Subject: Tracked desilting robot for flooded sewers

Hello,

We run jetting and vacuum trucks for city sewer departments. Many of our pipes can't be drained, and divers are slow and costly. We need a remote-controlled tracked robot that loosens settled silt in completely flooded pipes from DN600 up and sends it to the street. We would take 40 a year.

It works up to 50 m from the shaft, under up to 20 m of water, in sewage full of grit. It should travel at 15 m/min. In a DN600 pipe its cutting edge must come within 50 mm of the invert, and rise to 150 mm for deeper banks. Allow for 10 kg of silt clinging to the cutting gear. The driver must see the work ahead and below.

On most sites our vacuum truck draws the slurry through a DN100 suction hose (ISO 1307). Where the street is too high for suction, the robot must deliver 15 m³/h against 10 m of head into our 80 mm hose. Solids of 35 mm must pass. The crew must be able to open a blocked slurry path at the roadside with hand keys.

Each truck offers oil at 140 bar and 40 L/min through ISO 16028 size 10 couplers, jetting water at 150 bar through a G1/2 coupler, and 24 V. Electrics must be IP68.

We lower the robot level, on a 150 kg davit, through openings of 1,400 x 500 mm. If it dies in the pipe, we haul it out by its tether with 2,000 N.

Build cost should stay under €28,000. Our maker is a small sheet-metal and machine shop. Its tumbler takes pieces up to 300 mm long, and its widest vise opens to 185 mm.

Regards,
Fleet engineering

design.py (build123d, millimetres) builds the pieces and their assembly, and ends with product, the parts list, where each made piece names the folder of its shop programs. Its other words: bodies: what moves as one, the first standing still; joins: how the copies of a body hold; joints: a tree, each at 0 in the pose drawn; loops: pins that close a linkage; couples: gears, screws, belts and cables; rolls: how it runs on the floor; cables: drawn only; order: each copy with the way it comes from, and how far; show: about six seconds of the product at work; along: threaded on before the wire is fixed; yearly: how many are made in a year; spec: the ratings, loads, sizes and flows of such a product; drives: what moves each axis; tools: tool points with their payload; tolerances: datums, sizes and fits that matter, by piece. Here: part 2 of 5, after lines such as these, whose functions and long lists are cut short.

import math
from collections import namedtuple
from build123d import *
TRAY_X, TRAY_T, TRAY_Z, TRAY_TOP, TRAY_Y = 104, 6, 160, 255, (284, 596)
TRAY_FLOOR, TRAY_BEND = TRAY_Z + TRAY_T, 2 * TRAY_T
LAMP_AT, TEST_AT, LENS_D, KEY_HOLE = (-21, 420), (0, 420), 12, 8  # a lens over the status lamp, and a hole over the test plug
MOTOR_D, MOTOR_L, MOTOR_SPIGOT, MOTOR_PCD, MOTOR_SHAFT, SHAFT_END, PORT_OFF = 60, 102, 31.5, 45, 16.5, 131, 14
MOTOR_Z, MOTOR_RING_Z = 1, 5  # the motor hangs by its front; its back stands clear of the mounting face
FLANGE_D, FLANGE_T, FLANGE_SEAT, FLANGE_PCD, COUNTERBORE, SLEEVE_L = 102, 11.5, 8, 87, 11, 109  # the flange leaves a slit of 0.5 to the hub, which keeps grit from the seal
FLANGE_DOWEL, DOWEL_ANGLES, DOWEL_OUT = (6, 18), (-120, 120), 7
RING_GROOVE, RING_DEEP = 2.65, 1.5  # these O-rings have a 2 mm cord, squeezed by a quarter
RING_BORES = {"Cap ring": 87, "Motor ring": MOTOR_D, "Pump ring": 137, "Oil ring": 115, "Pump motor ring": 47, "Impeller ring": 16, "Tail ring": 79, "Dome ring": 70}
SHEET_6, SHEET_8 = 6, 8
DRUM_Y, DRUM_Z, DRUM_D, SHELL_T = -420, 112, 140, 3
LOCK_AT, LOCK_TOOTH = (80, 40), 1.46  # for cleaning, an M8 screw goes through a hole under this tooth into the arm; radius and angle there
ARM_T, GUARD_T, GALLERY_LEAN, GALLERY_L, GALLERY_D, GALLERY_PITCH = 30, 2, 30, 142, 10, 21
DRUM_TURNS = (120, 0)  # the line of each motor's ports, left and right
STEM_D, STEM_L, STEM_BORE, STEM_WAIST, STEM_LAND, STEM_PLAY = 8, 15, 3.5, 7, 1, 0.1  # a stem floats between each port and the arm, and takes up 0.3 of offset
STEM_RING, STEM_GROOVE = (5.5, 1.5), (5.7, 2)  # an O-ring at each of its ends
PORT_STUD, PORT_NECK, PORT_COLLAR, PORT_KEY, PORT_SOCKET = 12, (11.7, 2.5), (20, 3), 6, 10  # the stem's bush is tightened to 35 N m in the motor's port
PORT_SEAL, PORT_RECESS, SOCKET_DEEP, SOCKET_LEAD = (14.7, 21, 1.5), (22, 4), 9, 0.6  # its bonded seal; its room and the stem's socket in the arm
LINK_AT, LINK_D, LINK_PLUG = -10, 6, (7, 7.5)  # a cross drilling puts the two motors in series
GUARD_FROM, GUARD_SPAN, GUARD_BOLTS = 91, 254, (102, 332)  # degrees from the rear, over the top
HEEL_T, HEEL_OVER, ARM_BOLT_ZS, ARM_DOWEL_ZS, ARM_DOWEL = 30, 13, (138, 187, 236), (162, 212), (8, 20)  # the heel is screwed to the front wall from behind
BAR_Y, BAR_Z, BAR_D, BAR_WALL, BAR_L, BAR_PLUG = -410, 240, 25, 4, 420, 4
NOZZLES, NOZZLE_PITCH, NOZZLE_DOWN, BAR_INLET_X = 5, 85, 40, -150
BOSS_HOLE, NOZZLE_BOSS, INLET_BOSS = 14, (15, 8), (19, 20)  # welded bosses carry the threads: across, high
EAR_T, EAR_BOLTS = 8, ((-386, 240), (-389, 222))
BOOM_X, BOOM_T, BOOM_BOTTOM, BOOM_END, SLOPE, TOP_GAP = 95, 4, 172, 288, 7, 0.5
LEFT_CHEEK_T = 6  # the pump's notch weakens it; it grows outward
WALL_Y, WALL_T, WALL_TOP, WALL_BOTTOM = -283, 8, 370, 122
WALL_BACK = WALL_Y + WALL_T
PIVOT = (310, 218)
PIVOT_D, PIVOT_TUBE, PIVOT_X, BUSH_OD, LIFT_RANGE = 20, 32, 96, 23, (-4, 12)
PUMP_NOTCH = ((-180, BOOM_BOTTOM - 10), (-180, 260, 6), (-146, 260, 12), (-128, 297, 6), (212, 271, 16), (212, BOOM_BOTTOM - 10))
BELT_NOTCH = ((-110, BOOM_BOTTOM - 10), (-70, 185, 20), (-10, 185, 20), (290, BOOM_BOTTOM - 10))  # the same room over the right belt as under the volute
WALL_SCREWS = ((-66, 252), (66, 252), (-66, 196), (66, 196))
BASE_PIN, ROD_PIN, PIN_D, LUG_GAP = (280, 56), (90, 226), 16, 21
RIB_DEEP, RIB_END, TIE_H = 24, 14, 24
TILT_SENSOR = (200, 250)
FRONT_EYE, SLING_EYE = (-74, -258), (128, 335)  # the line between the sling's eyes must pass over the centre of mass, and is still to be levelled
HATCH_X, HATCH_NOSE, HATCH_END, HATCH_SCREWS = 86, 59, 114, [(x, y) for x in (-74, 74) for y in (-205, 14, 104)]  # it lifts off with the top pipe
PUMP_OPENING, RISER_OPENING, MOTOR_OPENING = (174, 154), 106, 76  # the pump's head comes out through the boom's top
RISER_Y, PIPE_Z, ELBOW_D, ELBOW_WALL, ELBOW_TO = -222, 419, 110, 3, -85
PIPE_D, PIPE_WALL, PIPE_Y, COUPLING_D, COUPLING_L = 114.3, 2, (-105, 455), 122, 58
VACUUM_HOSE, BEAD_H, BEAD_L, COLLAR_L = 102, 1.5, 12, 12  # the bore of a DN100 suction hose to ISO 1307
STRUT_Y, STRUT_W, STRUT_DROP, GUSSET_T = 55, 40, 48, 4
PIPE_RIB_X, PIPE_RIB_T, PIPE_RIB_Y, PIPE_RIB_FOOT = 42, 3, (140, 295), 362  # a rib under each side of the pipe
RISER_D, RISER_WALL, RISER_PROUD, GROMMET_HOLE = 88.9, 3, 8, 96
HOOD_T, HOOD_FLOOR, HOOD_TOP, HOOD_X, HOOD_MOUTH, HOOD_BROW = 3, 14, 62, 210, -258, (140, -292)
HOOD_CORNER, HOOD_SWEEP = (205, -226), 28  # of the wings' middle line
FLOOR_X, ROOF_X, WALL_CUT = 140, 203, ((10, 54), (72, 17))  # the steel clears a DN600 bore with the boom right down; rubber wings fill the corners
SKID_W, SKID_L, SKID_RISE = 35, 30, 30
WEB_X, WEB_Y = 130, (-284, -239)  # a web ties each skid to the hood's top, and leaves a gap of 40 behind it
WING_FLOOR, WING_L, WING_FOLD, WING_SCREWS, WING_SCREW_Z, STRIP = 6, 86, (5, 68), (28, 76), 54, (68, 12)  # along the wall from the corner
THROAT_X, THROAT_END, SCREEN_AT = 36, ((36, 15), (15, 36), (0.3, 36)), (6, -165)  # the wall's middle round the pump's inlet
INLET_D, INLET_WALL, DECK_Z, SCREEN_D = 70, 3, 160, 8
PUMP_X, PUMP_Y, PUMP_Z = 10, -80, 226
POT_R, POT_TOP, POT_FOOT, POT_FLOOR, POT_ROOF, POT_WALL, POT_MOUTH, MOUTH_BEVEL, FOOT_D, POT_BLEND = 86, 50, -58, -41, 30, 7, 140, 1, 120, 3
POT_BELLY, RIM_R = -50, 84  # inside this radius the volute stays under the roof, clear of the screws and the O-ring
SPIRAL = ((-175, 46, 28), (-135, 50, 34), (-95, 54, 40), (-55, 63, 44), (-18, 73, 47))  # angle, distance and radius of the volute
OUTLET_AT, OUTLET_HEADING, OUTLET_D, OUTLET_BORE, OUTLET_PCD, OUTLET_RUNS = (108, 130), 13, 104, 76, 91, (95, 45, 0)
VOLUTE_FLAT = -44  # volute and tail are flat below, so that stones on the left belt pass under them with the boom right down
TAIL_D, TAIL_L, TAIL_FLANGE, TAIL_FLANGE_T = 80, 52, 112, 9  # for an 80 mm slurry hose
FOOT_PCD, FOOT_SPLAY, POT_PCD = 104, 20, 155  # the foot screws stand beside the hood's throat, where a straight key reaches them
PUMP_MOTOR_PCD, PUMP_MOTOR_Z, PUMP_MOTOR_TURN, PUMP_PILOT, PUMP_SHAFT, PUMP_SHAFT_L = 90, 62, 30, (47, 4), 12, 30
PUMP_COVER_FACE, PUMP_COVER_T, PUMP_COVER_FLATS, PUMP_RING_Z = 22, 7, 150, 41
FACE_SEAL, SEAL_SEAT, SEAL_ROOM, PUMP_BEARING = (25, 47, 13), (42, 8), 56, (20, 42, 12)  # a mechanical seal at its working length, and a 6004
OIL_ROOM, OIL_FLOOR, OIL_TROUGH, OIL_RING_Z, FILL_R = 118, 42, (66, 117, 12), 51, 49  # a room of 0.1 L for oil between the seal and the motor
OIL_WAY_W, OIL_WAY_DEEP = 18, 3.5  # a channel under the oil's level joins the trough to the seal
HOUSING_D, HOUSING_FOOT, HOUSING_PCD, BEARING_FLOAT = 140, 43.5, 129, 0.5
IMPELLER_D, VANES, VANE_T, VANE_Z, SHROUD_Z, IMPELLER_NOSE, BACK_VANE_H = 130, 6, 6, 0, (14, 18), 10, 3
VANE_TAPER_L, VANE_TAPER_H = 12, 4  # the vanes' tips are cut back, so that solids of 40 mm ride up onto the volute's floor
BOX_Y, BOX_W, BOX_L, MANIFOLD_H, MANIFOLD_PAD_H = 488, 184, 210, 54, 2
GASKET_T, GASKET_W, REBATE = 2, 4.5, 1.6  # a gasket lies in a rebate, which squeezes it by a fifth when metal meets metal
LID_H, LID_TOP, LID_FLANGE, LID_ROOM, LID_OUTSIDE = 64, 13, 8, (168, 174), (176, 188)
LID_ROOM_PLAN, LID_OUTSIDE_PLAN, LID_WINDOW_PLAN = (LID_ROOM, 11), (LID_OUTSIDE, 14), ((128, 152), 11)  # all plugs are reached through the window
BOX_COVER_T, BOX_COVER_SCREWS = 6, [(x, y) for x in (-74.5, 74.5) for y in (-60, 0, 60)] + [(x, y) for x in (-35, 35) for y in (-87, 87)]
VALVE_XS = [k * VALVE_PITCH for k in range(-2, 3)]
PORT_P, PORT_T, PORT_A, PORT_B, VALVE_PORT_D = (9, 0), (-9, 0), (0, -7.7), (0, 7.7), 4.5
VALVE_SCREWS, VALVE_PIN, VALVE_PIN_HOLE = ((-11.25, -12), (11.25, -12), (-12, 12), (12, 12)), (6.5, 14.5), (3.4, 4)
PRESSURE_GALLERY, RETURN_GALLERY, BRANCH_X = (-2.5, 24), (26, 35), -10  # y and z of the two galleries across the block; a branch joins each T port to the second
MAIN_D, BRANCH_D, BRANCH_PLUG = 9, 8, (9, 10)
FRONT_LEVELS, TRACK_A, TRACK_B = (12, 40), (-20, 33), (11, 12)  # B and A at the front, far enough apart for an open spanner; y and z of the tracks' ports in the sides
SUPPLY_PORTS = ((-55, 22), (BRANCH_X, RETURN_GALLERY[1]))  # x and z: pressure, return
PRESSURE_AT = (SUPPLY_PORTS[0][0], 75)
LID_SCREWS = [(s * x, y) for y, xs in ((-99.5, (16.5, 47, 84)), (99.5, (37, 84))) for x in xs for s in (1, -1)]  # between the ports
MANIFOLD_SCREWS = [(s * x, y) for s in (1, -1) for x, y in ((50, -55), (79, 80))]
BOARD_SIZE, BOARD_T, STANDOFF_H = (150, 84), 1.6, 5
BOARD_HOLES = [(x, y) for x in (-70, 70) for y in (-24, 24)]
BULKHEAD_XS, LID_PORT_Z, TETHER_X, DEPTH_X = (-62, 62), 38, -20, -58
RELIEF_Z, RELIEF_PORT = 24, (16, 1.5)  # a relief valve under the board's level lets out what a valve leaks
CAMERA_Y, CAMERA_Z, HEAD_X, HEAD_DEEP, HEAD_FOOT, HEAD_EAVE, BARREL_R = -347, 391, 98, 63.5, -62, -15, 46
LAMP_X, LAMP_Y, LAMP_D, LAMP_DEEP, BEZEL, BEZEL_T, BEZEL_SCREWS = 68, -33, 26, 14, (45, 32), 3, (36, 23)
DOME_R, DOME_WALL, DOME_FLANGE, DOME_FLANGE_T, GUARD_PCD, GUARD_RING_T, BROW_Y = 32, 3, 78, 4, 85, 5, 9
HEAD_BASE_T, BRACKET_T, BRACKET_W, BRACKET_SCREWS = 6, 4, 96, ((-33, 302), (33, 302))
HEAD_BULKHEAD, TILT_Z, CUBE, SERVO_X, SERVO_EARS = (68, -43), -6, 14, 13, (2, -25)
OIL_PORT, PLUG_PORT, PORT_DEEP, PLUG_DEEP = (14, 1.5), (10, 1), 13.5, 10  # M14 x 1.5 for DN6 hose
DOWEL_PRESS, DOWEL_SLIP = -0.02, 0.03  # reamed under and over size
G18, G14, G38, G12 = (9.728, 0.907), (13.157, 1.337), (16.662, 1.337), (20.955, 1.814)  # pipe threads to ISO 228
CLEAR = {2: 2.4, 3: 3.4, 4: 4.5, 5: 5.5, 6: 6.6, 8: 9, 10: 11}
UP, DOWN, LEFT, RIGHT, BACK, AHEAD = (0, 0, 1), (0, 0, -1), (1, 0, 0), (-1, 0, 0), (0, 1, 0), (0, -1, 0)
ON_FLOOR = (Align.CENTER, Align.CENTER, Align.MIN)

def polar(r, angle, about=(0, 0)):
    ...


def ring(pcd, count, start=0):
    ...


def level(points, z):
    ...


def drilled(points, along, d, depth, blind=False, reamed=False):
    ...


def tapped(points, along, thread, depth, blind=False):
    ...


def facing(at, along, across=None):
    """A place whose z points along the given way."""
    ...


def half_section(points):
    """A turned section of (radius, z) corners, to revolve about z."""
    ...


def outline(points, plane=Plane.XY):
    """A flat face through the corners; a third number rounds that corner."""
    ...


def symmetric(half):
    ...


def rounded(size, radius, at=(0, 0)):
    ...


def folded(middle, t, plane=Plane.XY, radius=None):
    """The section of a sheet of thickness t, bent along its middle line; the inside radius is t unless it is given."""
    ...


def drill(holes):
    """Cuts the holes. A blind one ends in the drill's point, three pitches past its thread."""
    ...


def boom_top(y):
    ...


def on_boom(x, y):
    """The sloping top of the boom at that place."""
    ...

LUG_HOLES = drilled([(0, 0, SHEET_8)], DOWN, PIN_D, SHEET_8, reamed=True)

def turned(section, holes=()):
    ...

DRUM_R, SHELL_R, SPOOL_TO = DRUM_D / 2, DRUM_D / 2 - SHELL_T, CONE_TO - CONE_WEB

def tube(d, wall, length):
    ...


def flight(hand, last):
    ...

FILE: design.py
def make_left_end_flight():
    return flight(1, True)


def make_right_flight():
    return flight(-1, False)


def make_right_end_flight():
    return flight(-1, True)


ARM_R, GALLERY = DRUM_R - GUARD_T, 90 - GALLERY_LEAN
DOWN_GALLERY, ALONG_LINK = (*polar(-1, GALLERY), 0), (*polar(1, -GALLERY_LEAN), 0)
ARM_FEEDS, ARM_RETURNS = ([polar(s * PORT_OFF, turn) for turn in DRUM_TURNS] for s in (1, -1))  # left, right; the galleries end at the first two, and the link joins the others
FEED_AT, FEED_BESIDE = polar(PORT_OFF, DRUM_TURNS[0] - GALLERY)
ARM_INLETS = [polar(s * GALLERY_PITCH / 2, -GALLERY_LEAN, polar(GALLERY_L, GALLERY)) for s in (1, -1)]
LINK_MOUTH = (*polar(-ARM_R, -GALLERY_LEAN, polar(LINK_AT, GALLERY)), 0)
ARM_DOWELS = [polar(FLANGE_PCD / 2, a) for a in sorted({(turn + a) % 360 for turn in DRUM_TURNS for a in DOWEL_ANGLES})]
HEEL_DOWELS = [(WALL_Y - DRUM_Y, z - DRUM_Z) for z in ARM_DOWEL_ZS]
ARM_THROUGH = [
    *tapped(level(ring(FLANGE_PCD, 6, 30), ARM_T / 2), DOWN, 6, ARM_T),
    *drilled([(y - DRUM_Y, z - DRUM_Z, ARM_T / 2) for y, z in EAR_BOLTS], DOWN, CLEAR[6], ARM_T),
    *tapped([(*polar(*LOCK_AT), ARM_T / 2)], DOWN, 8, ARM_T),
]
ARM_JIG_HOLES = [
    *drilled(level(ARM_DOWELS, ARM_T / 2), DOWN, FLANGE_DOWEL[0] + DOWEL_SLIP, ARM_T, reamed=True),
    *tapped(level(ARM_INLETS, 0), DOWN_GALLERY, OIL_PORT, PORT_DEEP, True),
    *drilled(level(ARM_INLETS, 0), DOWN_GALLERY, GALLERY_D, GALLERY_L - FEED_AT, True),
    *drilled([LINK_MOUTH], ALONG_LINK, LINK_PLUG[0], LINK_PLUG[1] + 2, True),
    *drilled([LINK_MOUTH], ALONG_LINK, LINK_D, ARM_R + FEED_BESIDE, True),
    *tapped([(WALL_Y - DRUM_Y, z - DRUM_Z, 0) for z in ARM_BOLT_ZS], RIGHT, 10, 19.5, True),
    *drilled(level(HEEL_DOWELS, 0), RIGHT, ARM_DOWEL[0] + DOWEL_PRESS, ARM_DOWEL[1] - WALL_T + 1, True, reamed=True),
    *[h for a in GUARD_BOLTS for h in tapped([(*polar(ARM_R, a), 0)], (*polar(-1, a), 0), 8, 12, True)],
]
ARM_SOCKETS = [((*at, s * ARM_T / 2), (0, 0, -s)) for ports in (ARM_FEEDS, ARM_RETURNS) for at, s in zip(ports, (1, -1))]
ARM_PASSAGES = [h for at, way in ARM_SOCKETS for h in drilled([at], way, LINK_D, (ARM_T + LINK_D) / 2, True)]
PORT_FLOOR = PORT_COLLAR[1] - PORT_SOCKET
STEM_Z = (PORT_SEAL[2] + PORT_FLOOR + MOTOR_Z + SOCKET_DEEP) / 2  # the stem's middle, from the motor's back
STEM_RING_Z = STEM_L / 2 - STEM_LAND - STEM_GROOVE[1] / 2
STEM_R, STEM_INNER, STEM_OUTER = (STEM_D - STEM_PLAY) / 2, STEM_RING_Z - STEM_GROOVE[1] / 2, STEM_RING_Z + STEM_GROOVE[1] / 2
STEM_HALF = [
    (STEM_WAIST / 2, STEM_INNER - STEM_LAND), (STEM_R, STEM_INNER - STEM_LAND), (STEM_R, STEM_INNER), (STEM_GROOVE[0] / 2, STEM_INNER),
    (STEM_GROOVE[0] / 2, STEM_OUTER), (STEM_R, STEM_OUTER), (STEM_R, STEM_L / 2, 0.4), (STEM_BORE / 2, STEM_L / 2),
]
PORT_STEM = [(r, -z, *chamfered) for r, z, *chamfered in STEM_HALF[::-1]] + STEM_HALF
PORT_BUSH = [
    (PORT_KEY / 2, -PORT_STUD), (OIL_PORT[0] / 2, -PORT_STUD, 1), (OIL_PORT[0] / 2, -PORT_NECK[1]), (PORT_NECK[0] / 2, -PORT_NECK[1]), (PORT_NECK[0] / 2, 0),
    (PORT_COLLAR[0] / 2, 0, 0.2), (PORT_COLLAR[0] / 2, PORT_COLLAR[1], 0.3), (STEM_D / 2, PORT_COLLAR[1], SOCKET_LEAD), (STEM_D / 2, PORT_FLOOR), (PORT_KEY / 2, PORT_FLOOR),
]
PORT_HEXAGON = PORT_KEY + 0.05


def arm_outline():
    """Side view about the drum's axis: a disc, the nose for the spray bar, the face of the oil ports and the heel on the front wall."""
    wall, top = WALL_Y - DRUM_Y, polar(GALLERY_L, GALLERY)
    nose, ridge = BAR_Y - DRUM_Y + BAR_D / 2 + 1, polar(-30, -GALLERY_LEAN, top)
    front, low, high = wall - HEEL_T, ARM_BOLT_ZS[0] - DRUM_Z - HEEL_OVER, ARM_BOLT_ZS[-1] - DRUM_Z + HEEL_OVER
    hollow = (front, top[1] - (front - top[0]) * math.tan(math.radians(GALLERY_LEAN)), 8.5)
    neck = [polar(ARM_R - 6, 86), (nose, 92, 12), (nose, ridge[1], 3), ridge, hollow, (front, high, 6), (wall, high, 2), (wall, low, 2), (50, low)]
    with BuildSketch() as arm:
        Circle(ARM_R)
        add(outline(neck))
        fillet([v for v in arm.vertices() if abs(math.hypot(v.X, v.Y) - ARM_R) < 0.01 and v.Y > 1], 9)
    return arm.face()


def make_drum_arm():
    r, (recess, floor) = STEM_D / 2, PORT_RECESS
    socket = Solid.revolve(half_section([(0, 0), (recess / 2, 0), (recess / 2, floor), (r, floor, SOCKET_LEAD), (r, SOCKET_DEEP), (0, SOCKET_DEEP)]), 360, Axis.Z)
    with BuildPart() as arm:
        extrude(arm_outline(), ARM_T / 2, both=True)
        with Locations(*[facing(*mouth) for mouth in ARM_SOCKETS]):
            add(socket, mode=Mode.SUBTRACT)
        drill(ARM_THROUGH + ARM_JIG_HOLES + ARM_PASSAGES)
    return arm.part


def make_port_stem():
    return turned(PORT_STEM)


def make_port_bush():
    """The key reaches its hexagon through the stem's socket, before the stem goes in."""
    with BuildPart() as bush:
        revolve(half_section(PORT_BUSH), Axis.Z)
        with BuildSketch(Plane.XY.offset(-PORT_STUD)):
            RegularPolygon(PORT_HEXAGON / 2, 6, major_radius=False)
        extrude(amount=PORT_STUD + PORT_FLOOR, mode=Mode.SUBTRACT)
    return bush.part


GUARD_HOLES = [h for a in GUARD_BOLTS for h in drilled([(*polar(DRUM_R, a), 0)], (*polar(-1, a), 0), CLEAR[8], GUARD_T + 1)]


def make_wrap_guard():
    with BuildPart() as guard:
        revolve(half_section([(ARM_R, -ARM_T / 2), (DRUM_R, -ARM_T / 2), (DRUM_R, ARM_T / 2), (ARM_R, ARM_T / 2)]).rotate(Axis.Z, GUARD_FROM), Axis.Z, GUARD_SPAN)
        drill(GUARD_HOLES)
    return guard.part


# ---------------------------------------------------------------- spray bar

BAR_TUBE = BAR_L - 2 * BAR_PLUG
NOZZLE_XS = [(k - NOZZLES // 2) * NOZZLE_PITCH for k in range(NOZZLES)]
BAR_HOLES = [
    *drilled([(*polar(BAR_D / 2, 180 + NOZZLE_DOWN), x + BAR_TUBE / 2) for x in NOZZLE_XS], (*polar(1, NOZZLE_DOWN), 0), BOSS_HOLE, BAR_D / 2 - 4),
    *drilled([(BAR_D / 2, 0, BAR_INLET_X + BAR_TUBE / 2)], RIGHT, BOSS_HOLE, BAR_D / 2 - 4),
]
NOZZLE_BOSS_HOLES = tapped([(0, 0, NOZZLE_BOSS[1])], DOWN, G18, NOZZLE_BOSS[1] + BAR_WALL)
INLET_BOSS_HOLES = tapped([(0, 0, INLET_BOSS[1])], DOWN, G14, 14.5, True) + drilled([(0, 0, INLET_BOSS[1])], DOWN, 8, INLET_BOSS[1] + BAR_WALL)
BAR_END = [(0, -5), (BAR_D / 2 - BAR_WALL - 0.15, -5, 0.8), (BAR_D / 2 - BAR_WALL - 0.15, 0), (BAR_D / 2, 0), (BAR_D / 2, BAR_PLUG, 1), (0, BAR_PLUG)]


def make_spray_bar():
    with BuildPart() as bar:
        add(tube(BAR_D, BAR_WALL, BAR_TUBE))
        drill(BAR_HOLES)
    return bar.part


def boss_section(d, high):
    return [(0, -BAR_WALL), (BOSS_HOLE / 2 - 0.1, -BAR_WALL, 0.5), (BOSS_HOLE / 2 - 0.1, 0), (d / 2, 0, 0.3), (d / 2, high, 0.3), (0, high)]


def make_nozzle_boss():
    return turned(boss_section(*NOZZLE_BOSS), NOZZLE_BOSS_HOLES)


def make_inlet_boss():
    return turned(boss_section(*INLET_BOSS), INLET_BOSS_HOLES)


def make_bar_plug():
    return turned(BAR_END)


def make_bar_ear():
    with BuildPart() as ear:
        with BuildSketch():
            add(outline([(-19, -19, 17), (10, -19, 8), (14, -28, 4), (35, -28, 8), (35, 10, 8), (12, 19, 10), (-19, 19, 17)]))
            Circle(BAR_D / 2 + 0.15, mode=Mode.SUBTRACT)
            with Locations(*[(y - BAR_Y, z - BAR_Z) for y, z in EAR_BOLTS]):
                Circle(CLEAR[6] / 2, mode=Mode.SUBTRACT)
        extrude(amount=EAR_T)
    return ear.part


# ---------------------------------------------------------------- boom

BOOM_RUN = 1 / math.cos(math.radians(SLOPE))
BOOM_PLANE, HATCH_RISE = on_boom(0, WALL_BACK + TOP_GAP), BOOM_T * BOOM_RUN
HATCH = Plane((0, RISER_Y, boom_top(RISER_Y) + HATCH_RISE), x_dir=LEFT, z_dir=BOOM_PLANE.z_dir)
SENSOR_SCREWS = [(TILT_SENSOR[0] + s * 22, TILT_SENSOR[1]) for s in (1, -1)]
CHEEK_HOLES = tapped(level(SENSOR_SCREWS, BOOM_T), DOWN, 4, BOOM_T)


def laid_on(plane, *points):
    """Places of the boom's plan, as they lie on a plate that slopes with it."""
    return [tuple(plane.to_local_coords(on_boom(*point).origin))[:2] for point in points]


TOP_HOLES = tapped(level(laid_on(BOOM_PLANE, *HATCH_SCREWS), 0), DOWN, 5, BOOM_T)


def make_boom_top():
    """Y runs down the slope from the front wall."""
    pump, eye, (_, end) = laid_on(BOOM_PLANE, (PUMP_X, PUMP_Y), FRONT_EYE, (0, BOOM_END))
    with BuildSketch() as opening, Locations(pump):
        Circle(PUMP_OPENING[0] / 2)
        Rectangle(*PUMP_OPENING[::-1], mode=Mode.INTERSECT)
    with BuildPart() as top:
        with BuildSketch():
            Rectangle(2 * (BOOM_X - BOOM_T), end, align=(Align.CENTER, Align.MIN))
            add(opening.face(), mode=Mode.SUBTRACT)
            Rectangle(RISER_OPENING, 2 * pump[1], mode=Mode.SUBTRACT)
            with Locations(eye):
                Circle(CLEAR[10] / 2, mode=Mode.SUBTRACT)
        extrude(amount=-BOOM_T)
        drill(TOP_HOLES)
    return top.part


def make_hatch():
    """About the riser. Its round nose leaves room for the sling's eye."""
    motor, (_, end) = laid_on(HATCH, (PUMP_X, PUMP_Y), (0, HATCH_END))
    with BuildPart() as hatch:
        with BuildSketch():
            add(outline(symmetric([(HATCH_X, 0, 8), (HATCH_X, end, 8)])))
            Circle(HATCH_NOSE)
            Circle(GROMMET_HOLE / 2, mode=Mode.SUBTRACT)
            with Locations(motor):
                Circle(MOTOR_OPENING / 2, mode=Mode.SUBTRACT)
            with Locations(*laid_on(HATCH, *HATCH_SCREWS)):
                Circle(CLEAR[5] / 2, mode=Mode.SUBTRACT)
        extrude(amount=-BOOM_T)
    return hatch.part


def cheek(opening, holes=(), t=BOOM_T):
    (y, z), rear = PIVOT, BOOM_END + 2
    corners = [(WALL_BACK, boom_top(WALL_BACK)), (WALL_BACK, BOOM_BOTTOM), (BOOM_END - 20, BOOM_BOTTOM, 10), (y + 27, z - 16, 14), (y + 27, z + 24, 14), (rear, z + 34, 6), (rear, boom_top(rear), 2)]
    with BuildPart() as plate:
        with BuildSketch():
            add(outline(corners))
            with Locations(PIVOT):
                Circle(PIVOT_TUBE / 2 + 0.15, mode=Mode.SUBTRACT)
            add(opening, mode=Mode.SUBTRACT)
        extrude(amount=t)
        drill(holes)
    return plate.part


def make_left_cheek():
    return cheek(outline(PUMP_NOTCH), t=LEFT_CHEEK_T)


def make_right_cheek():
    return cheek([Face(Wire.make_circle(13, Plane((*ROD_PIN, 0)))), outline(BELT_NOTCH)], CHEEK_HOLES)  # the hole lets the rod's pin in


WALL_DOWELS = [(0, z) for z in ARM_DOWEL_ZS]
WALL_HOLES = tapped(level(BRACKET_SCREWS, WALL_T), DOWN, 8, WALL_T) + drilled(level(WALL_DOWELS, WALL_T), DOWN, ARM_DOWEL[0] + DOWEL_SLIP, WALL_T, reamed=True)


def make_front_wall():
    half = [(40, WALL_BOTTOM, 20), (BOOM_X, BOOM_BOTTOM - 6, 6), (BOOM_X, boom_top(WALL_BACK), 2)]
    with BuildPart() as wall:
        with BuildSketch():
            add(outline(symmetric(half)))
            with Locations(*WALL_SCREWS):
                Circle(CLEAR[8] / 2, mode=Mode.SUBTRACT)
            with Locations(*[(0, z) for z in ARM_BOLT_ZS]):
                Circle(CLEAR[10] / 2, mode=Mode.SUBTRACT)
            with Locations((HEAD_BULKHEAD[0], CAMERA_Z + HEAD_BULKHEAD[1])):
                Circle(10, mode=Mode.SUBTRACT)
        extrude(amount=WALL_T)
        drill(WALL_HOLES)
    return wall.part


def make_pivot_tube():
    return tube(PIVOT_TUBE, (PIVOT_TUBE - BUSH_OD) / 2, 2 * PIVOT_X)


def boom_roof(y):
    return boom_top(y) - BOOM_T * BOOM_RUN


RIB_TOP = boom_roof(ROD_PIN[0] + SHEET_8 / 2)


def make_boom_lug():
    """About the rod's pin: a post up to the rib, which takes the lift, and a tie back to the pivot tube, which takes the thrust."""
    roof = [(y, boom_roof(ROD_PIN[0] + y) - ROD_PIN[1]) for y in (26, -26)]
    back, drop = PIVOT[0] - ROD_PIN[0], PIVOT[1] - ROD_PIN[1]
    with BuildPart() as lug:
        with BuildSketch():
            add(outline([(-19, drop - TIE_H / 2, 18), (back, drop - TIE_H / 2), (back, drop + TIE_H / 2), (22, drop + TIE_H / 2, 20), *roof]))
            with Locations((back, drop)):
                Circle(PIVOT_TUBE / 2 + 0.15, mode=Mode.SUBTRACT)
            with Locations((0, RIB_TOP - ROD_PIN[1])):
                Rectangle(SHEET_8 + 0.3, 2 * RIB_DEEP, mode=Mode.SUBTRACT)
        extrude(amount=SHEET_8)
        drill(LUG_HOLES)
    return lug.part


def make_boom_rib():
    """It carries the lugs' load out to both cheeks."""
    x = BOOM_X - BOOM_T
    with BuildPart() as rib:
        extrude(outline(symmetric([(40, -RIB_DEEP, 20), (x, -RIB_END), (x, 0)])), SHEET_8)
    return rib.part


SHAFT_HALF = TRAY_X - 0.1
PIVOT_SHAFT = [(0, -SHAFT_HALF), (PIVOT_D / 2 - 0.025, -SHAFT_HALF, 1), (PIVOT_D / 2 - 0.025, SHAFT_HALF, 1), (0, SHAFT_HALF)]
SHAFT_HOLES = [h for s in (1, -1) for h in tapped([(0, 0, s * SHAFT_HALF)], (0, 0, -s), 8, 20, True)]
LUG_OUT, PIN_R = LUG_GAP / 2 + SHEET_8, PIN_D / 2 - 0.025
PIN = [(0, -LUG_OUT - 4), (11, -LUG_OUT - 4, 1), (11, -LUG_OUT), (PIN_R, -LUG_OUT), (PIN_R, LUG_OUT + 0.2), (7.6, LUG_OUT + 0.2), (7.6, LUG_OUT + 1.3), (PIN_R, LUG_OUT + 1.3), (PIN_R, LUG_OUT + 5, 1), (0, LUG_OUT + 5)]


def make_pivot_shaft():
    return turned(PIVOT_SHAFT, SHAFT_HOLES)


def make_cylinder_pin():
    return turned(PIN)


def mitred(d, wall, length, start, end):
    """A tube from z = 0 to length whose ends rise by these angles toward +y."""
    with BuildPart() as piece:
        add(tube(d, wall, length + 2 * d).moved(Location((0, 0, -d))))
        split(bisect_by=Plane((0, 0, 0), z_dir=(0, *polar(1, 90 + start))), keep=Keep.TOP)
        split(bisect_by=Plane((0, 0, length), z_dir=(0, *polar(1, 90 + end))), keep=Keep.BOTTOM)
    return piece.part


ELBOW_LEG = (ELBOW_D, ELBOW_WALL, PIPE_Z - HATCH.origin.Z, -SLOPE, -45)
ELBOW_ARM = (ELBOW_D, ELBOW_WALL, ELBOW_TO - RISER_Y, -45, 0)
RISER = (RISER_D, RISER_WALL, HATCH.origin.Z + RISER_PROUD - HOOD_TOP - HOOD_T, 0, -SLOPE)
PIPE_BORE = PIPE_D / 2 - PIPE_WALL


def hose_tail(bore, start, neck, end):
    """The outside of a beaded tail for a hose of that bore; the clamp draws the hose into its neck."""
    r = bore / 2
    return [(r, start), (r, neck), (r - BEAD_H, neck), (r - BEAD_H, end - BEAD_L), (r, end - BEAD_L), (r, end, BEAD_H)]


COUPLING_BORE = VACUUM_HOSE / 2 - BEAD_H - 3
COUPLING = [
    (PIPE_BORE - 2, -5), (PIPE_BORE - 0.15, -5, 0.8), (PIPE_BORE - 0.15, 0), (COUPLING_D / 2, 0, 1), (COUPLING_D / 2, COLLAR_L, 1),
    *hose_tail(VACUUM_HOSE, COLLAR_L, COLLAR_L + 4, COUPLING_L), (COUPLING_BORE, COUPLING_L, 0.5), (COUPLING_BORE, COLLAR_L - 2),
]  # DN100 beaded tail for the vacuum truck's hose


def make_elbow_leg():
    return mitred(*ELBOW_LEG)


def make_elbow_arm():
    return mitred(*ELBOW_ARM)


def make_top_pipe():
    return tube(PIPE_D, PIPE_WALL, PIPE_Y[1] - PIPE_Y[0])


def make_pipe_coupling():
    return turned(COUPLING)


def make_pipe_strut():
    """X runs along the pipe and Y out from its axis, down to the hatch."""
    drop = math.radians(STRUT_DROP)
    feet = [(x, (PIPE_Z - boom_top(STRUT_Y + x) - HATCH_RISE - SHEET_6 / 2 * math.cos(drop)) / math.sin(drop)) for x in (STRUT_W / 2, -STRUT_W / 2)]
    with BuildPart() as strut:
        extrude(outline([(-STRUT_W / 2, PIPE_D / 2), (STRUT_W / 2, PIPE_D / 2), *feet]), SHEET_6 / 2, both=True)
    return strut.part


GUSSET_Y = STRUT_Y - STRUT_W / 2


def make_pipe_gusset():
    """About the pipe's axis. It closes the front of the two struts."""
    foot, slant = boom_top(GUSSET_Y) + HATCH_RISE - PIPE_Z, math.radians(STRUT_DROP)
    apex = -(SHEET_6 / 2 + 0.1) / math.cos(slant)
    with BuildPart() as gusset:
        with BuildSketch():
            add(outline([(0, apex), *symmetric([((foot - apex) / math.tan(slant), foot)])]))
            Circle(PIPE_D / 2 + 0.15, mode=Mode.SUBTRACT)
        extrude(amount=GUSSET_T)
    return gusset.part


def make_pipe_rib():
    (front, rear), top = PIPE_RIB_Y, PIPE_Z - math.sqrt((PIPE_D / 2) ** 2 - PIPE_RIB_X ** 2)
    with BuildPart() as rib:
        extrude(outline([(front, top), (front, PIPE_RIB_FOOT, 3), (rear, PIPE_RIB_FOOT, 3), (rear, top)]), PIPE_RIB_T)
    return rib.part


# ---------------------------------------------------------------- hood and riser

HOOD_INSIDE = HOOD_TOP - HOOD_FLOOR - HOOD_T
WALL_WAY, WALL_OUT = polar(1, 180 - HOOD_SWEEP), polar(1, 90 - HOOD_SWEEP)


def on_hood(along, behind, side=1):
    """A place of the plan, so far in from the hood's corner and so far behind the wing's middle."""
    x, y = (HOOD_CORNER[i] + along * WALL_WAY[i] + behind * WALL_OUT[i] for i in (0, 1))
    return side * x, y


def hood_at(x, behind):
    """Where a line so far behind the wing's middle comes to that x."""
    return x, on_hood((abs(x) - on_hood(0, behind)[0]) / WALL_WAY[0], behind)[1]


def hood_face(behind, side=1):
    """An upright plane in the hood's back, so far behind the wing's middle, that looks into the hood. X runs along it, toward the corner on the left and from it on the right; Y is up."""
    inward = Vector(-side * WALL_OUT[0], -WALL_OUT[1], 0)
    return Plane(on_hood(0, behind, side), x_dir=Vector(UP).cross(inward), z_dir=inward)


def wing_screws(behind, side):
    return [Location(hood_face(behind, side)) * Pos(-side * along, WING_SCREW_Z) for along in WING_SCREWS]

def wing_holes(side):
    return drilled([place.position for place in wing_screws(HOOD_T, side)], hood_face(0, side).z_dir, CLEAR[5], 3 * HOOD_T)


def hood_plan(front, half_width, behind):
    """The front's corners on the left, then back along the walls and round the throat."""
    def half(side):
        out, corner = THROAT_X + HOOD_T, THROAT_END[0][1] + 1.5
        x = PUMP_X + side * out
        tail = [(*hood_at(x, behind), 10), (x, PUMP_Y + corner, 5), (PUMP_X + side * corner, PUMP_Y + out, 5)]
        return [(side * p[0], *p[1:]) for p in front] + [(*hood_at(side * half_width, behind), 3), *tail]

    return outline(half(1) + half(-1)[::-1])


def make_hood_top():
    with BuildPart() as plate:
        with BuildSketch():
            add(hood_plan([(*HOOD_BROW, 30), (ROOF_X, HOOD_MOUTH, 3)], ROOF_X, HOOD_T))
            for at, d in (((0, RISER_Y), RISER_D - 2 * RISER_WALL), ((PUMP_X, PUMP_Y), INLET_D - 2 * INLET_WALL)):
                with Locations(at):
                    Circle(d / 2, mode=Mode.SUBTRACT)
        extrude(amount=HOOD_T)
    return plate.part


SKID_BEND = (HOOD_MOUTH - HOOD_T, HOOD_T / 2)


def make_hood_floor():
    """A skid at each front corner lifts it over pipe joints."""
    with BuildPart() as plate:
        extrude(hood_plan([(FLOOR_X, HOOD_MOUTH)], FLOOR_X, -HOOD_T / 2), HOOD_T)
        for x in (FLOOR_X - SKID_W, -FLOOR_X):
            extrude(folded([(HOOD_MOUTH, SKID_BEND[1]), SKID_BEND, polar(SKID_L, 180 - SKID_RISE, SKID_BEND)], HOOD_T, Plane.YZ.offset(x)), SKID_W)
    return plate.part


def make_skid_web():
    (front, rear), floor, rise = WEB_Y, HOOD_FLOOR + HOOD_T, math.radians(SKID_RISE)
    heel = SKID_BEND[0] + HOOD_T / 2 * math.tan(rise / 2)
    with BuildPart() as web:
        extrude(outline([(rear, floor), (rear, HOOD_TOP), (front, HOOD_TOP), (front, floor + (heel - front) * math.tan(rise)), (heel, floor, 2 * HOOD_T)]), HOOD_T)
    return web.part


def hood_wall(side):
    (start, high), (end, low) = WALL_CUT
    middle = [on_hood(start, -HOOD_T, side), hood_at(PUMP_X + side * THROAT_X, -HOOD_T), *[(PUMP_X + side * x, PUMP_Y + y) for x, y in THROAT_END]]
    with BuildPart() as wall:
        extrude(folded(middle, HOOD_T, Plane.XY.offset(HOOD_TOP - HOOD_INSIDE)), HOOD_INSIDE)
        extrude(outline([(-side * start, high), (-side * end, low), (-side * start, low)], hood_face(0, side)), 2 * HOOD_T, mode=Mode.SUBTRACT)
        drill(wing_holes(side))
    return wall.part


def make_left_hood_wall():
    return hood_wall(1)


def make_right_hood_wall():
    return hood_wall(-1)


def make_left_wing():
    """The hood's corner is of rubber: it wipes the wall of a round pipe, and gives way to it."""
    t, (start, end) = HOOD_T, WING_FOLD
    foot, floor = WING_FLOOR + 2 * t, WING_FLOOR + t / 2
    across = Plane(on_hood(start, 0), x_dir=(*WALL_OUT, 0), z_dir=(*polar(1, -HOOD_SWEEP), 0))
    flap = [on_hood(end, -2 * t), (on_hood(end, -2 * t)[0], HOOD_MOUTH, 3), (HOOD_X, HOOD_MOUTH, 3), (*hood_at(HOOD_X, -2 * t), 3)]
    with BuildPart() as wing:
        extrude(folded([(HOOD_CORNER[0], HOOD_MOUTH), HOOD_CORNER, on_hood(WING_L, 0)], t, Plane.XY.offset(foot + 1)), HOOD_TOP - foot - 1.5)
        extrude(folded([(0, foot + 1), (0, floor), (-2 * t, floor)], t, across), start - end)
        extrude(outline(flap, Plane.XY.offset(WING_FLOOR)), t)
        drill(wing_holes(1))
    return wing.part


def make_right_wing():
    with BuildPart() as wing:
        mirror(make_left_wing(), about=Plane.YZ)
    return wing.part


STRIP_HOLES = tapped([(along - sum(WING_SCREWS) / 2, 0, SHEET_6) for along in WING_SCREWS], DOWN, 5, SHEET_6)


def make_wing_strip():
    with BuildPart() as strip:
        extrude(rounded(STRIP, 3), SHEET_6)
        drill(STRIP_HOLES)
    return strip.part


def make_screen_bar():
    """It parts the throat into two gaps of 40 mm, which the pump can pass."""
    with BuildPart() as bar:
        Cylinder(SCREEN_D / 2, HOOD_INSIDE, align=ON_FLOOR)
    return bar.part


def make_riser():
    return mitred(*RISER)


def make_inlet_pipe():
    return tube(INLET_D, INLET_WALL, DECK_Z - HOOD_TOP - HOOD_T)


FOOT_SCREWS = [polar(FOOT_PCD / 2, side + splay) for side in (0, 180) for splay in (-FOOT_SPLAY, FOOT_SPLAY)]
DECK_HOLES = tapped([(x, WALL_BACK, z) for x, z in WALL_SCREWS], BACK, 8, SHEET_8) + drilled([(PUMP_X + x, PUMP_Y + y, DECK_Z + SHEET_8) for x, y in FOOT_SCREWS], DOWN, CLEAR[6], SHEET_8)


def make_pump_deck():
    t, x, start = SHEET_8, WALL_SCREWS[1][0], WALL_BACK + 3.5 * SHEET_8
    pad = [(58, -70, 20), (58, 26, 6), (28, 42, 9)]  # about the pump; it sinks between the belts
    left, right = ([(s * (x + 15), start), (s * (x + 15), -190, 20), *[(PUMP_X + s * a, PUMP_Y + b, r) for a, b, r in pad]] for s in (1, -1))
    with BuildPart() as deck:
        with BuildSketch(Plane.XY.offset(DECK_Z)):
            add(outline(left + right[::-1]))
            with Locations((0, RISER_Y)):
                Circle(RISER_D / 2 + 0.15, mode=Mode.SUBTRACT)
            with Locations((PUMP_X, PUMP_Y)):
                Circle(INLET_D / 2 - INLET_WALL, mode=Mode.SUBTRACT)
        extrude(amount=t)
        for s in (1, -1):
            extrude(folded([(start, DECK_Z + t / 2), (WALL_BACK + t / 2, DECK_Z + t / 2), (WALL_BACK + t / 2, WALL_SCREWS[0][1] + 15)], t, Plane.YZ.offset(s * x), 2 * t), 15, both=True)
        drill(DECK_HOLES)
    return deck.part


# ---------------------------------------------------------------- pump

OUTLET = Plane((*OUTLET_AT, 0), x_dir=UP, z_dir=(*polar(1, 90 - OUTLET_HEADING), 0))
POT_SCREWS, TAIL_SCREWS = ring(POT_PCD, 6, 30), ring(OUTLET_PCD, 4, 45)
MOUTH_HOLES, FOOT_HOLES = tapped(level(POT_SCREWS, POT_TOP), DOWN, 6, 10.5, True), tapped(level(FOOT_SCREWS, POT_FOOT), UP, 6, 9.5, True)
OUTLET_HOLES = tapped([OUTLET.from_local_coords((*p, 0)) for p in TAIL_SCREWS], -OUTLET.z_dir, 5, 12, True)


def volute(inside):
    """The spiral that grows round the impeller and runs out straight, or the passage in it, which goes on past the outlet's face."""
    points = [Vector(*polar(d, a)) for a, d, _ in SPIRAL] + [OUTLET.offset(-run).origin for run in OUTLET_RUNS]
    radii = [r - POT_WALL * inside for *_, r in SPIRAL] + [OUTLET_BORE / 2 + 2 if inside else OUTLET_D / 2 - 2] + [OUTLET_BORE / 2 if inside else OUTLET_D / 2] * 2
    ways = [Vector(*polar(1, SPIRAL[0][0] + 85)), *[(b - a).normalized() for a, b in zip(points, points[2:-1])], OUTLET.z_dir, OUTLET.z_dir]
    path = Edge.make_spline(points, ways, scale=False)
    sizes = Edge.make_spline([(path.length * path.param_at_point(p), r) for p, r in zip(points, radii)])
    rings = [Wire.make_circle((sizes @ (k / 16)).Y, Plane(path @ (k / 16), x_dir=UP, z_dir=path % (k / 16))) for k in range(17)]
    spiral = Solid.make_loft(rings + [Wire.make_circle(radii[-1], OUTLET.offset(path.length / 16))] * inside)
    return spiral.split(Plane.XY.offset(VOLUTE_FLAT + POT_WALL * inside))


def passage():
    """The inside of the volute, less the rim that the cover's screws and O-ring need."""
    with BuildPart() as room:
        add(volute(True))
        revolve(outline([(0, POT_ROOF), (RIM_R, POT_ROOF, 6), (RIM_R + POT_TOP - POT_ROOF, POT_TOP), (0, POT_TOP)], Plane.XZ), Axis.Z, mode=Mode.SUBTRACT)
        spiral, roof = room.faces().filter_by(GeomType.BSPLINE)[0], room.faces().filter_by_position(Axis.Z, POT_ROOF - 1, POT_TOP)
        fillet([edge for edge in spiral.edges() if any(edge.is_same(other) for other in roof.edges())], POT_BLEND)
    return room.part


def pot(stock=0):
    """The round body of the casing with the boss at its foot, drafted from the middle, and that much stock on its two end faces."""
    return [(0, POT_FOOT - stock), (FOOT_D / 2, POT_FOOT - stock), (FOOT_D / 2 + 0.5, POT_BELLY, 3), (POT_R - 1.3, POT_BELLY, 18), (POT_R, 0), (POT_R - 1.3 - stock / 40, POT_TOP + stock), (0, POT_TOP + stock)]


def chamber(stock=0):
    """The room of the impeller with its inlet and mouth; with stock, as the core leaves them."""
    r, inlet, mouth, past = POT_R - POT_WALL - 1, INLET_D / 2 - INLET_WALL - stock, POT_MOUTH / 2 - stock, 12 * stock
    return [(0, POT_FOOT - past), (inlet, POT_FOOT - past), (inlet, POT_FLOOR, *[stock] * bool(stock)), (r, POT_FLOOR, 16), (r, POT_ROOF, 6), (mouth, POT_ROOF), (mouth, POT_TOP + past), (0, POT_TOP + past)]


def casing_body(stock=0):
    """The pot, blended into the volute."""
    with BuildPart() as body:
        add(volute(False))
        fillet(body.faces().filter_by(Axis.Z).edges().filter_by(GeomType.LINE, reverse=True), 2 * POT_BLEND)
        revolve(outline(pot(stock), Plane.XZ), Axis.Z)
        spiral = body.faces().filter_by(GeomType.BSPLINE) + body.faces().filter_by(Axis.Z).filter_by_position(Axis.Z, VOLUTE_FLAT - 1, VOLUTE_FLAT + 1)
        round_faces = body.faces().filter_by(GeomType.CONE) + body.faces().filter_by(GeomType.TORUS)
        fillet([edge for edge in spiral.edges() if any(edge.is_same(other) for other in round_faces.edges())], POT_BLEND)
    return body.part


def make_pump_casing():
    with BuildPart() as casing:
        add(casing_body())
        revolve(outline(chamber(), Plane.XZ), Axis.Z, mode=Mode.SUBTRACT)
        add(passage(), mode=Mode.SUBTRACT)
        revolve(half_section([(0, POT_TOP - MOUTH_BEVEL), (POT_MOUTH / 2, POT_TOP - MOUTH_BEVEL), (POT_MOUTH / 2 + MOUTH_BEVEL, POT_TOP), (0, POT_TOP)]), Axis.Z, mode=Mode.SUBTRACT)
        drill(MOUTH_HOLES + FOOT_HOLES + OUTLET_HOLES)
    return casing.part


SPIGOT_R, PUMP_COVER_TOP, SEAT_Z = POT_MOUTH / 2 - 0.05, POT_TOP + PUMP_COVER_T, SHROUD_Z[1] + FACE_SEAL[2]
HUB_TOP = PUMP_MOTOR_Z - PUMP_PILOT[1]
PUMP_BEARING_Z, PUMP_SHAFT_END = HUB_TOP - PUMP_BEARING[2], HUB_TOP - PUMP_SHAFT_L


def ring_groove(bore, z):
    """An O-ring's groove in the spigot for that bore."""
    return [(bore / 2 - 0.05, z), (bore / 2 - RING_DEEP, z), (bore / 2 - RING_DEEP, z + RING_GROOVE), (bore / 2 - 0.05, z + RING_GROOVE)]


PUMP_COVER = [
    (SEAL_ROOM / 2, PUMP_COVER_FACE, 1), (SPIGOT_R, PUMP_COVER_FACE, 1.5), *ring_groove(POT_MOUTH, PUMP_RING_Z), (SPIGOT_R, POT_TOP), (POT_R - 2, POT_TOP, 0.5), (POT_R - 2, PUMP_COVER_TOP, 1),
    (OIL_ROOM / 2, PUMP_COVER_TOP, 1), (OIL_ROOM / 2, OIL_FLOOR), (SEAL_SEAT[0] / 2 - 5, OIL_FLOOR, 0.3), (SEAL_SEAT[0] / 2 - 5, SEAT_Z + SEAL_SEAT[1]),
    (SEAL_SEAT[0] / 2, SEAT_Z + SEAL_SEAT[1]), (SEAL_SEAT[0] / 2, SEAT_Z, 1), (SEAL_ROOM / 2, SEAT_Z),
]
PILOT_BORE = PUMP_PILOT[0] / 2
HOUSING_BORE, HOUSING_LIP = PUMP_BEARING[1] / 2 + 0.01, PUMP_BEARING_Z - BEARING_FLOAT
BEARING_HOUSING = [
    (HOUSING_BORE - 2, HOUSING_FOOT, 0.3), (OIL_ROOM / 2 - 0.05, HOUSING_FOOT, 0.8), *ring_groove(OIL_ROOM, OIL_RING_Z), (OIL_ROOM / 2 - 0.05, PUMP_COVER_TOP),
    (HOUSING_D / 2, PUMP_COVER_TOP, 0.5), (HOUSING_D / 2, PUMP_MOTOR_Z, 0.5), (PILOT_BORE + RING_GROOVE, PUMP_MOTOR_Z), (PILOT_BORE + RING_GROOVE, PUMP_MOTOR_Z - RING_DEEP),
    (PILOT_BORE, PUMP_MOTOR_Z - RING_DEEP, 0.3), (PILOT_BORE, HUB_TOP - 0.5), (HOUSING_BORE, HUB_TOP - 0.5, 0.5), (HOUSING_BORE, HOUSING_LIP), (HOUSING_BORE - 2, HOUSING_LIP),
]  # the bearing's outer ring slides in and floats, for the motor's shaft holds the impeller along its axis
PUMP_MOTOR_SCREWS, HOUSING_SCREWS = (ring(pcd, 4, 45 + PUMP_MOTOR_TURN) for pcd in (PUMP_MOTOR_PCD, HOUSING_PCD))
FILL_AT = polar(FILL_R, PUMP_MOTOR_TURN)
PUMP_COVER_HOLES = drilled(level(POT_SCREWS, PUMP_COVER_TOP), DOWN, CLEAR[6], PUMP_COVER_T) + tapped(level(HOUSING_SCREWS, PUMP_COVER_TOP), DOWN, 5, 8.5, True)
HOUSING_HOLES = [
    *drilled(level(HOUSING_SCREWS, PUMP_MOTOR_Z), DOWN, CLEAR[5], PUMP_MOTOR_Z - PUMP_COVER_TOP),
    *tapped(level(PUMP_MOTOR_SCREWS, PUMP_MOTOR_Z), DOWN, 6, 11.5, True),
    *tapped([(*FILL_AT, PUMP_MOTOR_Z)], DOWN, PLUG_PORT, PUMP_MOTOR_Z - HOUSING_FOOT),
]
VANE_FROM, NOSE_R, NOSE_SEAT, IMPELLER_CAP_T = 28, 12, RING_BORES["Impeller ring"] / 2 + 2, 4
PUMP_KEY = (4, 16, 3.5, 7.8)  # DIN 6885: width, length, from the axis to its foot and to the keyway's roof
IMPELLER_HUB_R, JOURNAL_R, BORE_FROM, TAIL_SEAT = FACE_SEAL[0] / 2, PUMP_BEARING[0] / 2 + 0.005, PUMP_SHAFT_END - 2, RING_BORES["Tail ring"] / 2 + 2
TAIL = [
    (TAIL_D / 2 - 4, RING_DEEP, 2), (TAIL_SEAT, RING_DEEP), (TAIL_SEAT, 0), (TAIL_FLANGE / 2, 0, 0.5), (TAIL_FLANGE / 2, TAIL_FLANGE_T, 1.5),
    *hose_tail(TAIL_D, TAIL_FLANGE_T, 22, TAIL_L), (TAIL_D / 2 - 4, TAIL_L, 0.5),
]
TAIL_HOLES = drilled(level(TAIL_SCREWS, 0), UP, CLEAR[5], TAIL_FLANGE_T)


def pump_cover_plan():
    """Two flats let it pass between the boom's cheeks."""
    with BuildSketch() as plan:
        Circle(POT_R)
        Rectangle(PUMP_COVER_FLATS, 2 * POT_R, mode=Mode.INTERSECT)
    return plan.face()


def oil_trough():
    with BuildSketch() as trough:
        Circle(OIL_TROUGH[1] / 2)
        Circle(OIL_TROUGH[0] / 2, mode=Mode.SUBTRACT)
    return trough.face()


def oil_way():
    """It lies along the boom's pivot, so that both its ends stay under oil as the boom lifts."""
    with BuildSketch() as way:
        SlotCenterToCenter(sum(OIL_TROUGH[:2]) / 2, OIL_WAY_W)
    return way.face()


def make_pump_cover():
    with BuildPart() as cover:
        revolve(half_section(PUMP_COVER), Axis.Z)
        extrude(pump_cover_plan(), PUMP_COVER_TOP, UP, mode=Mode.INTERSECT)
        extrude(Pos(0, 0, OIL_FLOOR) * oil_trough(), OIL_TROUGH[2], DOWN, mode=Mode.SUBTRACT)
        extrude(Pos(0, 0, OIL_FLOOR) * oil_way(), OIL_WAY_DEEP, DOWN, mode=Mode.SUBTRACT)
        drill(PUMP_COVER_HOLES)
    return cover.part


def make_bearing_housing():
    return turned(BEARING_HOUSING, HOUSING_HOLES)


def impeller_section(stock=0):
    """With that much left on the bore and the journal for grinding. An O-ring in the nose keeps the slurry out of the keyway."""
    bore, relief, hub, journal = PUMP_SHAFT / 2 - stock, PUMP_SHAFT / 2 + 0.5, IMPELLER_HUB_R, JOURNAL_R + stock
    seat, back = IMPELLER_NOSE + RING_DEEP, SHROUD_Z[1] + BACK_VANE_H
    return [
        (NOSE_SEAT, VANE_Z), (IMPELLER_D / 2 - VANE_TAPER_L, VANE_Z), (IMPELLER_D / 2, VANE_Z + VANE_TAPER_H), (IMPELLER_D / 2, back, 0.5),
        (hub, back), (hub, PUMP_BEARING_Z, 0.8), (journal, PUMP_BEARING_Z), (journal, HUB_TOP, 0.5 + stock),
        (bore, HUB_TOP, 0.3 + stock), (bore, BORE_FROM), (relief, BORE_FROM), (relief, seat), (NOSE_SEAT, seat),
    ]


def make_impeller_cap():
    return tube(2 * NOSE_R, NOSE_R - CLEAR[6] / 2, IMPELLER_CAP_T)


def vanes():
    with BuildSketch() as plan, PolarLocations((VANE_FROM + IMPELLER_D / 2 + 10) / 2, VANES):
        SlotOverall(IMPELLER_D / 2 + 10 - VANE_FROM, VANE_T)
    return plan.faces()


def make_impeller():
    """Low vanes on its back fling the grit away from the seal."""
    with BuildPart() as impeller:
        revolve(half_section(impeller_section()), Axis.Z)
        for low, high, hub in ((VANE_Z, SHROUD_Z[0], NOSE_R), (SHROUD_Z[1], SHROUD_Z[1] + BACK_VANE_H, IMPELLER_HUB_R)):
            with BuildSketch(Plane.XY.offset(low)):
                Circle(IMPELLER_D)
                Circle(hub, mode=Mode.SUBTRACT)
                add(vanes(), mode=Mode.SUBTRACT)
            extrude(amount=high - low, mode=Mode.SUBTRACT)
        with Locations((0, 0, VANE_Z)):
            Cylinder(VANE_FROM - 1, IMPELLER_NOSE - VANE_Z, align=ON_FLOOR, mode=Mode.SUBTRACT)
            Box(PUMP_KEY[3], PUMP_KEY[0], HUB_TOP - VANE_Z, align=(Align.MIN, Align.CENTER, Align.MIN), mode=Mode.SUBTRACT)
    return impeller.part


def make_outlet_tail():
    with BuildPart() as tail:
        revolve(half_section(TAIL), Axis.Z)
        split(bisect_by=Plane.YZ.offset(VOLUTE_FLAT))
        drill(TAIL_HOLES)
    return tail.part


# ---------------------------------------------------------------- valve box

def in_sides(*places):
    return [((s * BOX_W / 2, y, z), (-s, 0, 0)) for s in (1, -1) for y, z in places]


def at_valves(points, xs=VALVE_XS):
    return [(x + a, b) for x in xs for a, b in points]


def valve_ports(port, z, xs=VALVE_XS):
    """That port of those valves, drilled down to that level."""
    return drilled(level(at_valves([port], xs), MANIFOLD_H), DOWN, VALVE_PORT_D, MANIFOLD_H - z, True)


TRACK_XS, FRONT_XS = VALVE_XS[::4], VALVE_XS[1:4]  # right and left track; pump, lift and drum
SIDE_PORTS, PLUG_PORTS = in_sides(TRACK_B, TRACK_A), in_sides(PRESSURE_GALLERY, RETURN_GALLERY)
FRONT_PORTS = [((x, -BOX_L / 2, z), BACK) for x in FRONT_XS for z in FRONT_LEVELS]
REAR_PORTS = [((x, BOX_L / 2, z), AHEAD) for x, z in SUPPLY_PORTS]
TRACK_BRANCHES = [((x, -BOX_L / 2, TRACK_A[1]), BACK) for x in TRACK_XS]
RETURN_BRANCHES = [((x + BRANCH_X, BOX_L / 2, RETURN_GALLERY[1]), AHEAD) for x in VALVE_XS]
PLUGGED_BRANCHES = [branch for branch in TRACK_BRANCHES + RETURN_BRANCHES if branch not in REAR_PORTS]
VALVE_BOLTS = at_valves(VALVE_SCREWS)
MANIFOLD_TOP = [
    *tapped(level(LID_SCREWS, MANIFOLD_H), DOWN, 5, 9.5, True),
    *tapped(level(VALVE_BOLTS, MANIFOLD_H), DOWN, 5, 8.5, True),
    *drilled(level(at_valves([VALVE_PIN]), MANIFOLD_H), DOWN, *VALVE_PIN_HOLE, True),
    *valve_ports(PORT_P, PRESSURE_GALLERY[1]), *valve_ports(PORT_T, RETURN_GALLERY[1]),
    *valve_ports(PORT_A, FRONT_LEVELS[1], FRONT_XS), *valve_ports(PORT_B, FRONT_LEVELS[0], FRONT_XS),
    *valve_ports(PORT_A, TRACK_A[1], TRACK_XS), *valve_ports(PORT_B, TRACK_B[1], TRACK_XS),
    *tapped([(*PRESSURE_AT, MANIFOLD_H)], DOWN, PLUG_PORT, PLUG_DEEP, True),
    *drilled([(*PRESSURE_AT, MANIFOLD_H)], DOWN, VALVE_PORT_D, MANIFOLD_H - SUPPLY_PORTS[0][1], True),
]
MANIFOLD_FEET = tapped(level(MANIFOLD_SCREWS, 0), UP, 8, 13, True)
MANIFOLD_SIDES = [
    *[h for at, way in SIDE_PORTS for h in tapped([at], way, OIL_PORT, PORT_DEEP, True) + drilled([at], way, MAIN_D, BOX_W / 2 - VALVE_XS[-1] + 1, True)],
    *[h for at, way in FRONT_PORTS for h in tapped([at], way, OIL_PORT, PORT_DEEP, True) + drilled([at], way, MAIN_D, BOX_L / 2 + (PORT_B if at[2] == FRONT_LEVELS[0] else PORT_A)[1], True)],
    *[h for (at, way), d in zip(PLUG_PORTS, 2 * (BRANCH_D, MAIN_D)) for h in tapped([at], way, PLUG_PORT, PLUG_DEEP, d < MAIN_D) + drilled([at], way, d, BOX_W / 2 + 1, True)],
    *[h for (at, way), (y, _) in zip(REAR_PORTS, (PRESSURE_GALLERY, RETURN_GALLERY)) for h in tapped([at], way, (18, 1.5), PORT_DEEP, True) + drilled([at], way, MAIN_D, BOX_L / 2 - y, True)],
    *[h for at, way in TRACK_BRANCHES for h in drilled([at], way, BRANCH_D, BOX_L / 2 + PORT_A[1] - 1, True)],
    *[h for at, way in RETURN_BRANCHES for h in drilled([at], way, BRANCH_D, BOX_L / 2 - PORT_T[1], True)],
    *[h for at, way in PLUGGED_BRANCHES for h in drilled([at], way, BRANCH_PLUG[0], BRANCH_PLUG[1] + 1, True)],
]


def box_plan():
    return rounded((BOX_W, BOX_L), 6)


def manifold_pad():
    """It stands on the flat between the tray's bends."""
    return rounded((2 * (TRAY_X - TRAY_T - TRAY_BEND), BOX_L - 4), 6)


def make_manifold():
    with BuildPart() as block:
        extrude(manifold_pad(), MANIFOLD_PAD_H)
        extrude(Pos(0, 0, MANIFOLD_PAD_H) * box_plan(), MANIFOLD_H - MANIFOLD_PAD_H)
        drill(MANIFOLD_TOP + MANIFOLD_FEET + MANIFOLD_SIDES)
    return block.part


def widened(room, at=(0, 0), by=GASKET_W):
    """The rebate round a room of that size and corner radius."""
    (width, length), radius = room
    return rounded((width + 2 * by, length + 2 * by), radius + by, at)


def gasket(room, at=(0, 0)):
    with BuildPart() as frame:
        extrude(widened(room, at, GASKET_W - 0.2) - rounded(*room, at), GASKET_T)
    return frame.part


def make_lid_gasket():
    return gasket(LID_ROOM_PLAN)


def make_window_gasket():
    return gasket(LID_WINDOW_PLAN)


LID_WALL = (LID_OUTSIDE[1] - LID_ROOM[1]) / 2
LID_BELOW = drilled(level(LID_SCREWS, 0), UP, CLEAR[5], LID_FLANGE)
LID_ABOVE = tapped(level(BOX_COVER_SCREWS, LID_H), DOWN, 4, 7.5, True)
LID_OTHERS = [
    *tapped(level(BOARD_HOLES, LID_H - LID_TOP), UP, 3, 6, True),
    *tapped([(x, -LID_OUTSIDE[1] / 2, LID_PORT_Z) for x in BULKHEAD_XS], BACK, (12, 1.5), LID_WALL),
    *tapped([(TETHER_X, LID_OUTSIDE[1] / 2, LID_PORT_Z)], AHEAD, (16, 1.5), LID_WALL),
    *tapped([(DEPTH_X, LID_OUTSIDE[1] / 2, LID_PORT_Z)], AHEAD, PLUG_PORT, LID_WALL),
    *tapped([(0, -LID_OUTSIDE[1] / 2, RELIEF_Z)], BACK, RELIEF_PORT, LID_WALL),
]


def make_box_lid():
    with BuildPart() as lid:
        extrude(box_plan(), LID_FLANGE)
        extrude(rounded(*LID_OUTSIDE_PLAN), LID_H)
        extrude(rounded(*LID_ROOM_PLAN), LID_H - LID_TOP, mode=Mode.SUBTRACT)
        extrude(widened(LID_ROOM_PLAN), REBATE, mode=Mode.SUBTRACT)
        extrude(rounded(*LID_WINDOW_PLAN), LID_H, mode=Mode.SUBTRACT)
        extrude(Pos(0, 0, LID_H) * widened(LID_WINDOW_PLAN), REBATE, DOWN, mode=Mode.SUBTRACT)
        drill(LID_BELOW + LID_ABOVE + LID_OTHERS)
    return lid.part


LAMP_PORT, TEST_PORT = ((x, y - BOX_Y) for x, y in (LAMP_AT, TEST_AT))
BOX_COVER_HOLES = drilled(level(BOX_COVER_SCREWS, BOX_COVER_T), DOWN, CLEAR[4], BOX_COVER_T) + tapped(level([LAMP_PORT, TEST_PORT], BOX_COVER_T), DOWN, PLUG_PORT, BOX_COVER_T)


def make_box_cover():
    with BuildPart() as cover:
        extrude(rounded(*LID_OUTSIDE_PLAN), BOX_COVER_T)
        drill(BOX_COVER_HOLES)
    return cover.part


def make_controller_board():
    with BuildPart() as board:
        with BuildSketch():
            Rectangle(*BOARD_SIZE)
            with Locations(*BOARD_HOLES):
                Circle(1.6, mode=Mode.SUBTRACT)
            with Locations(*[(TETHER_X + x, BOARD_SIZE[1] / 2 - 5.1) for x in (-2.35, 2.35)]):
                Circle(1.5, mode=Mode.SUBTRACT)  # pegs of the Micro-Fit socket
        extrude(amount=BOARD_T)
    return board.part


# ---------------------------------------------------------------- camera head

LAMPS = [(s * LAMP_X, LAMP_Y) for s in (1, -1)]
BEZEL_HOLES = [(a * BEZEL_SCREWS[0] / 2, b * BEZEL_SCREWS[1] / 2) for a in (1, -1) for b in (1, -1)]
LAMP_SCREWS = [(x + a, y + b) for x, y in LAMPS for a, b in BEZEL_HOLES]
GUARD_SCREWS = ring(GUARD_PCD, 6, 0)
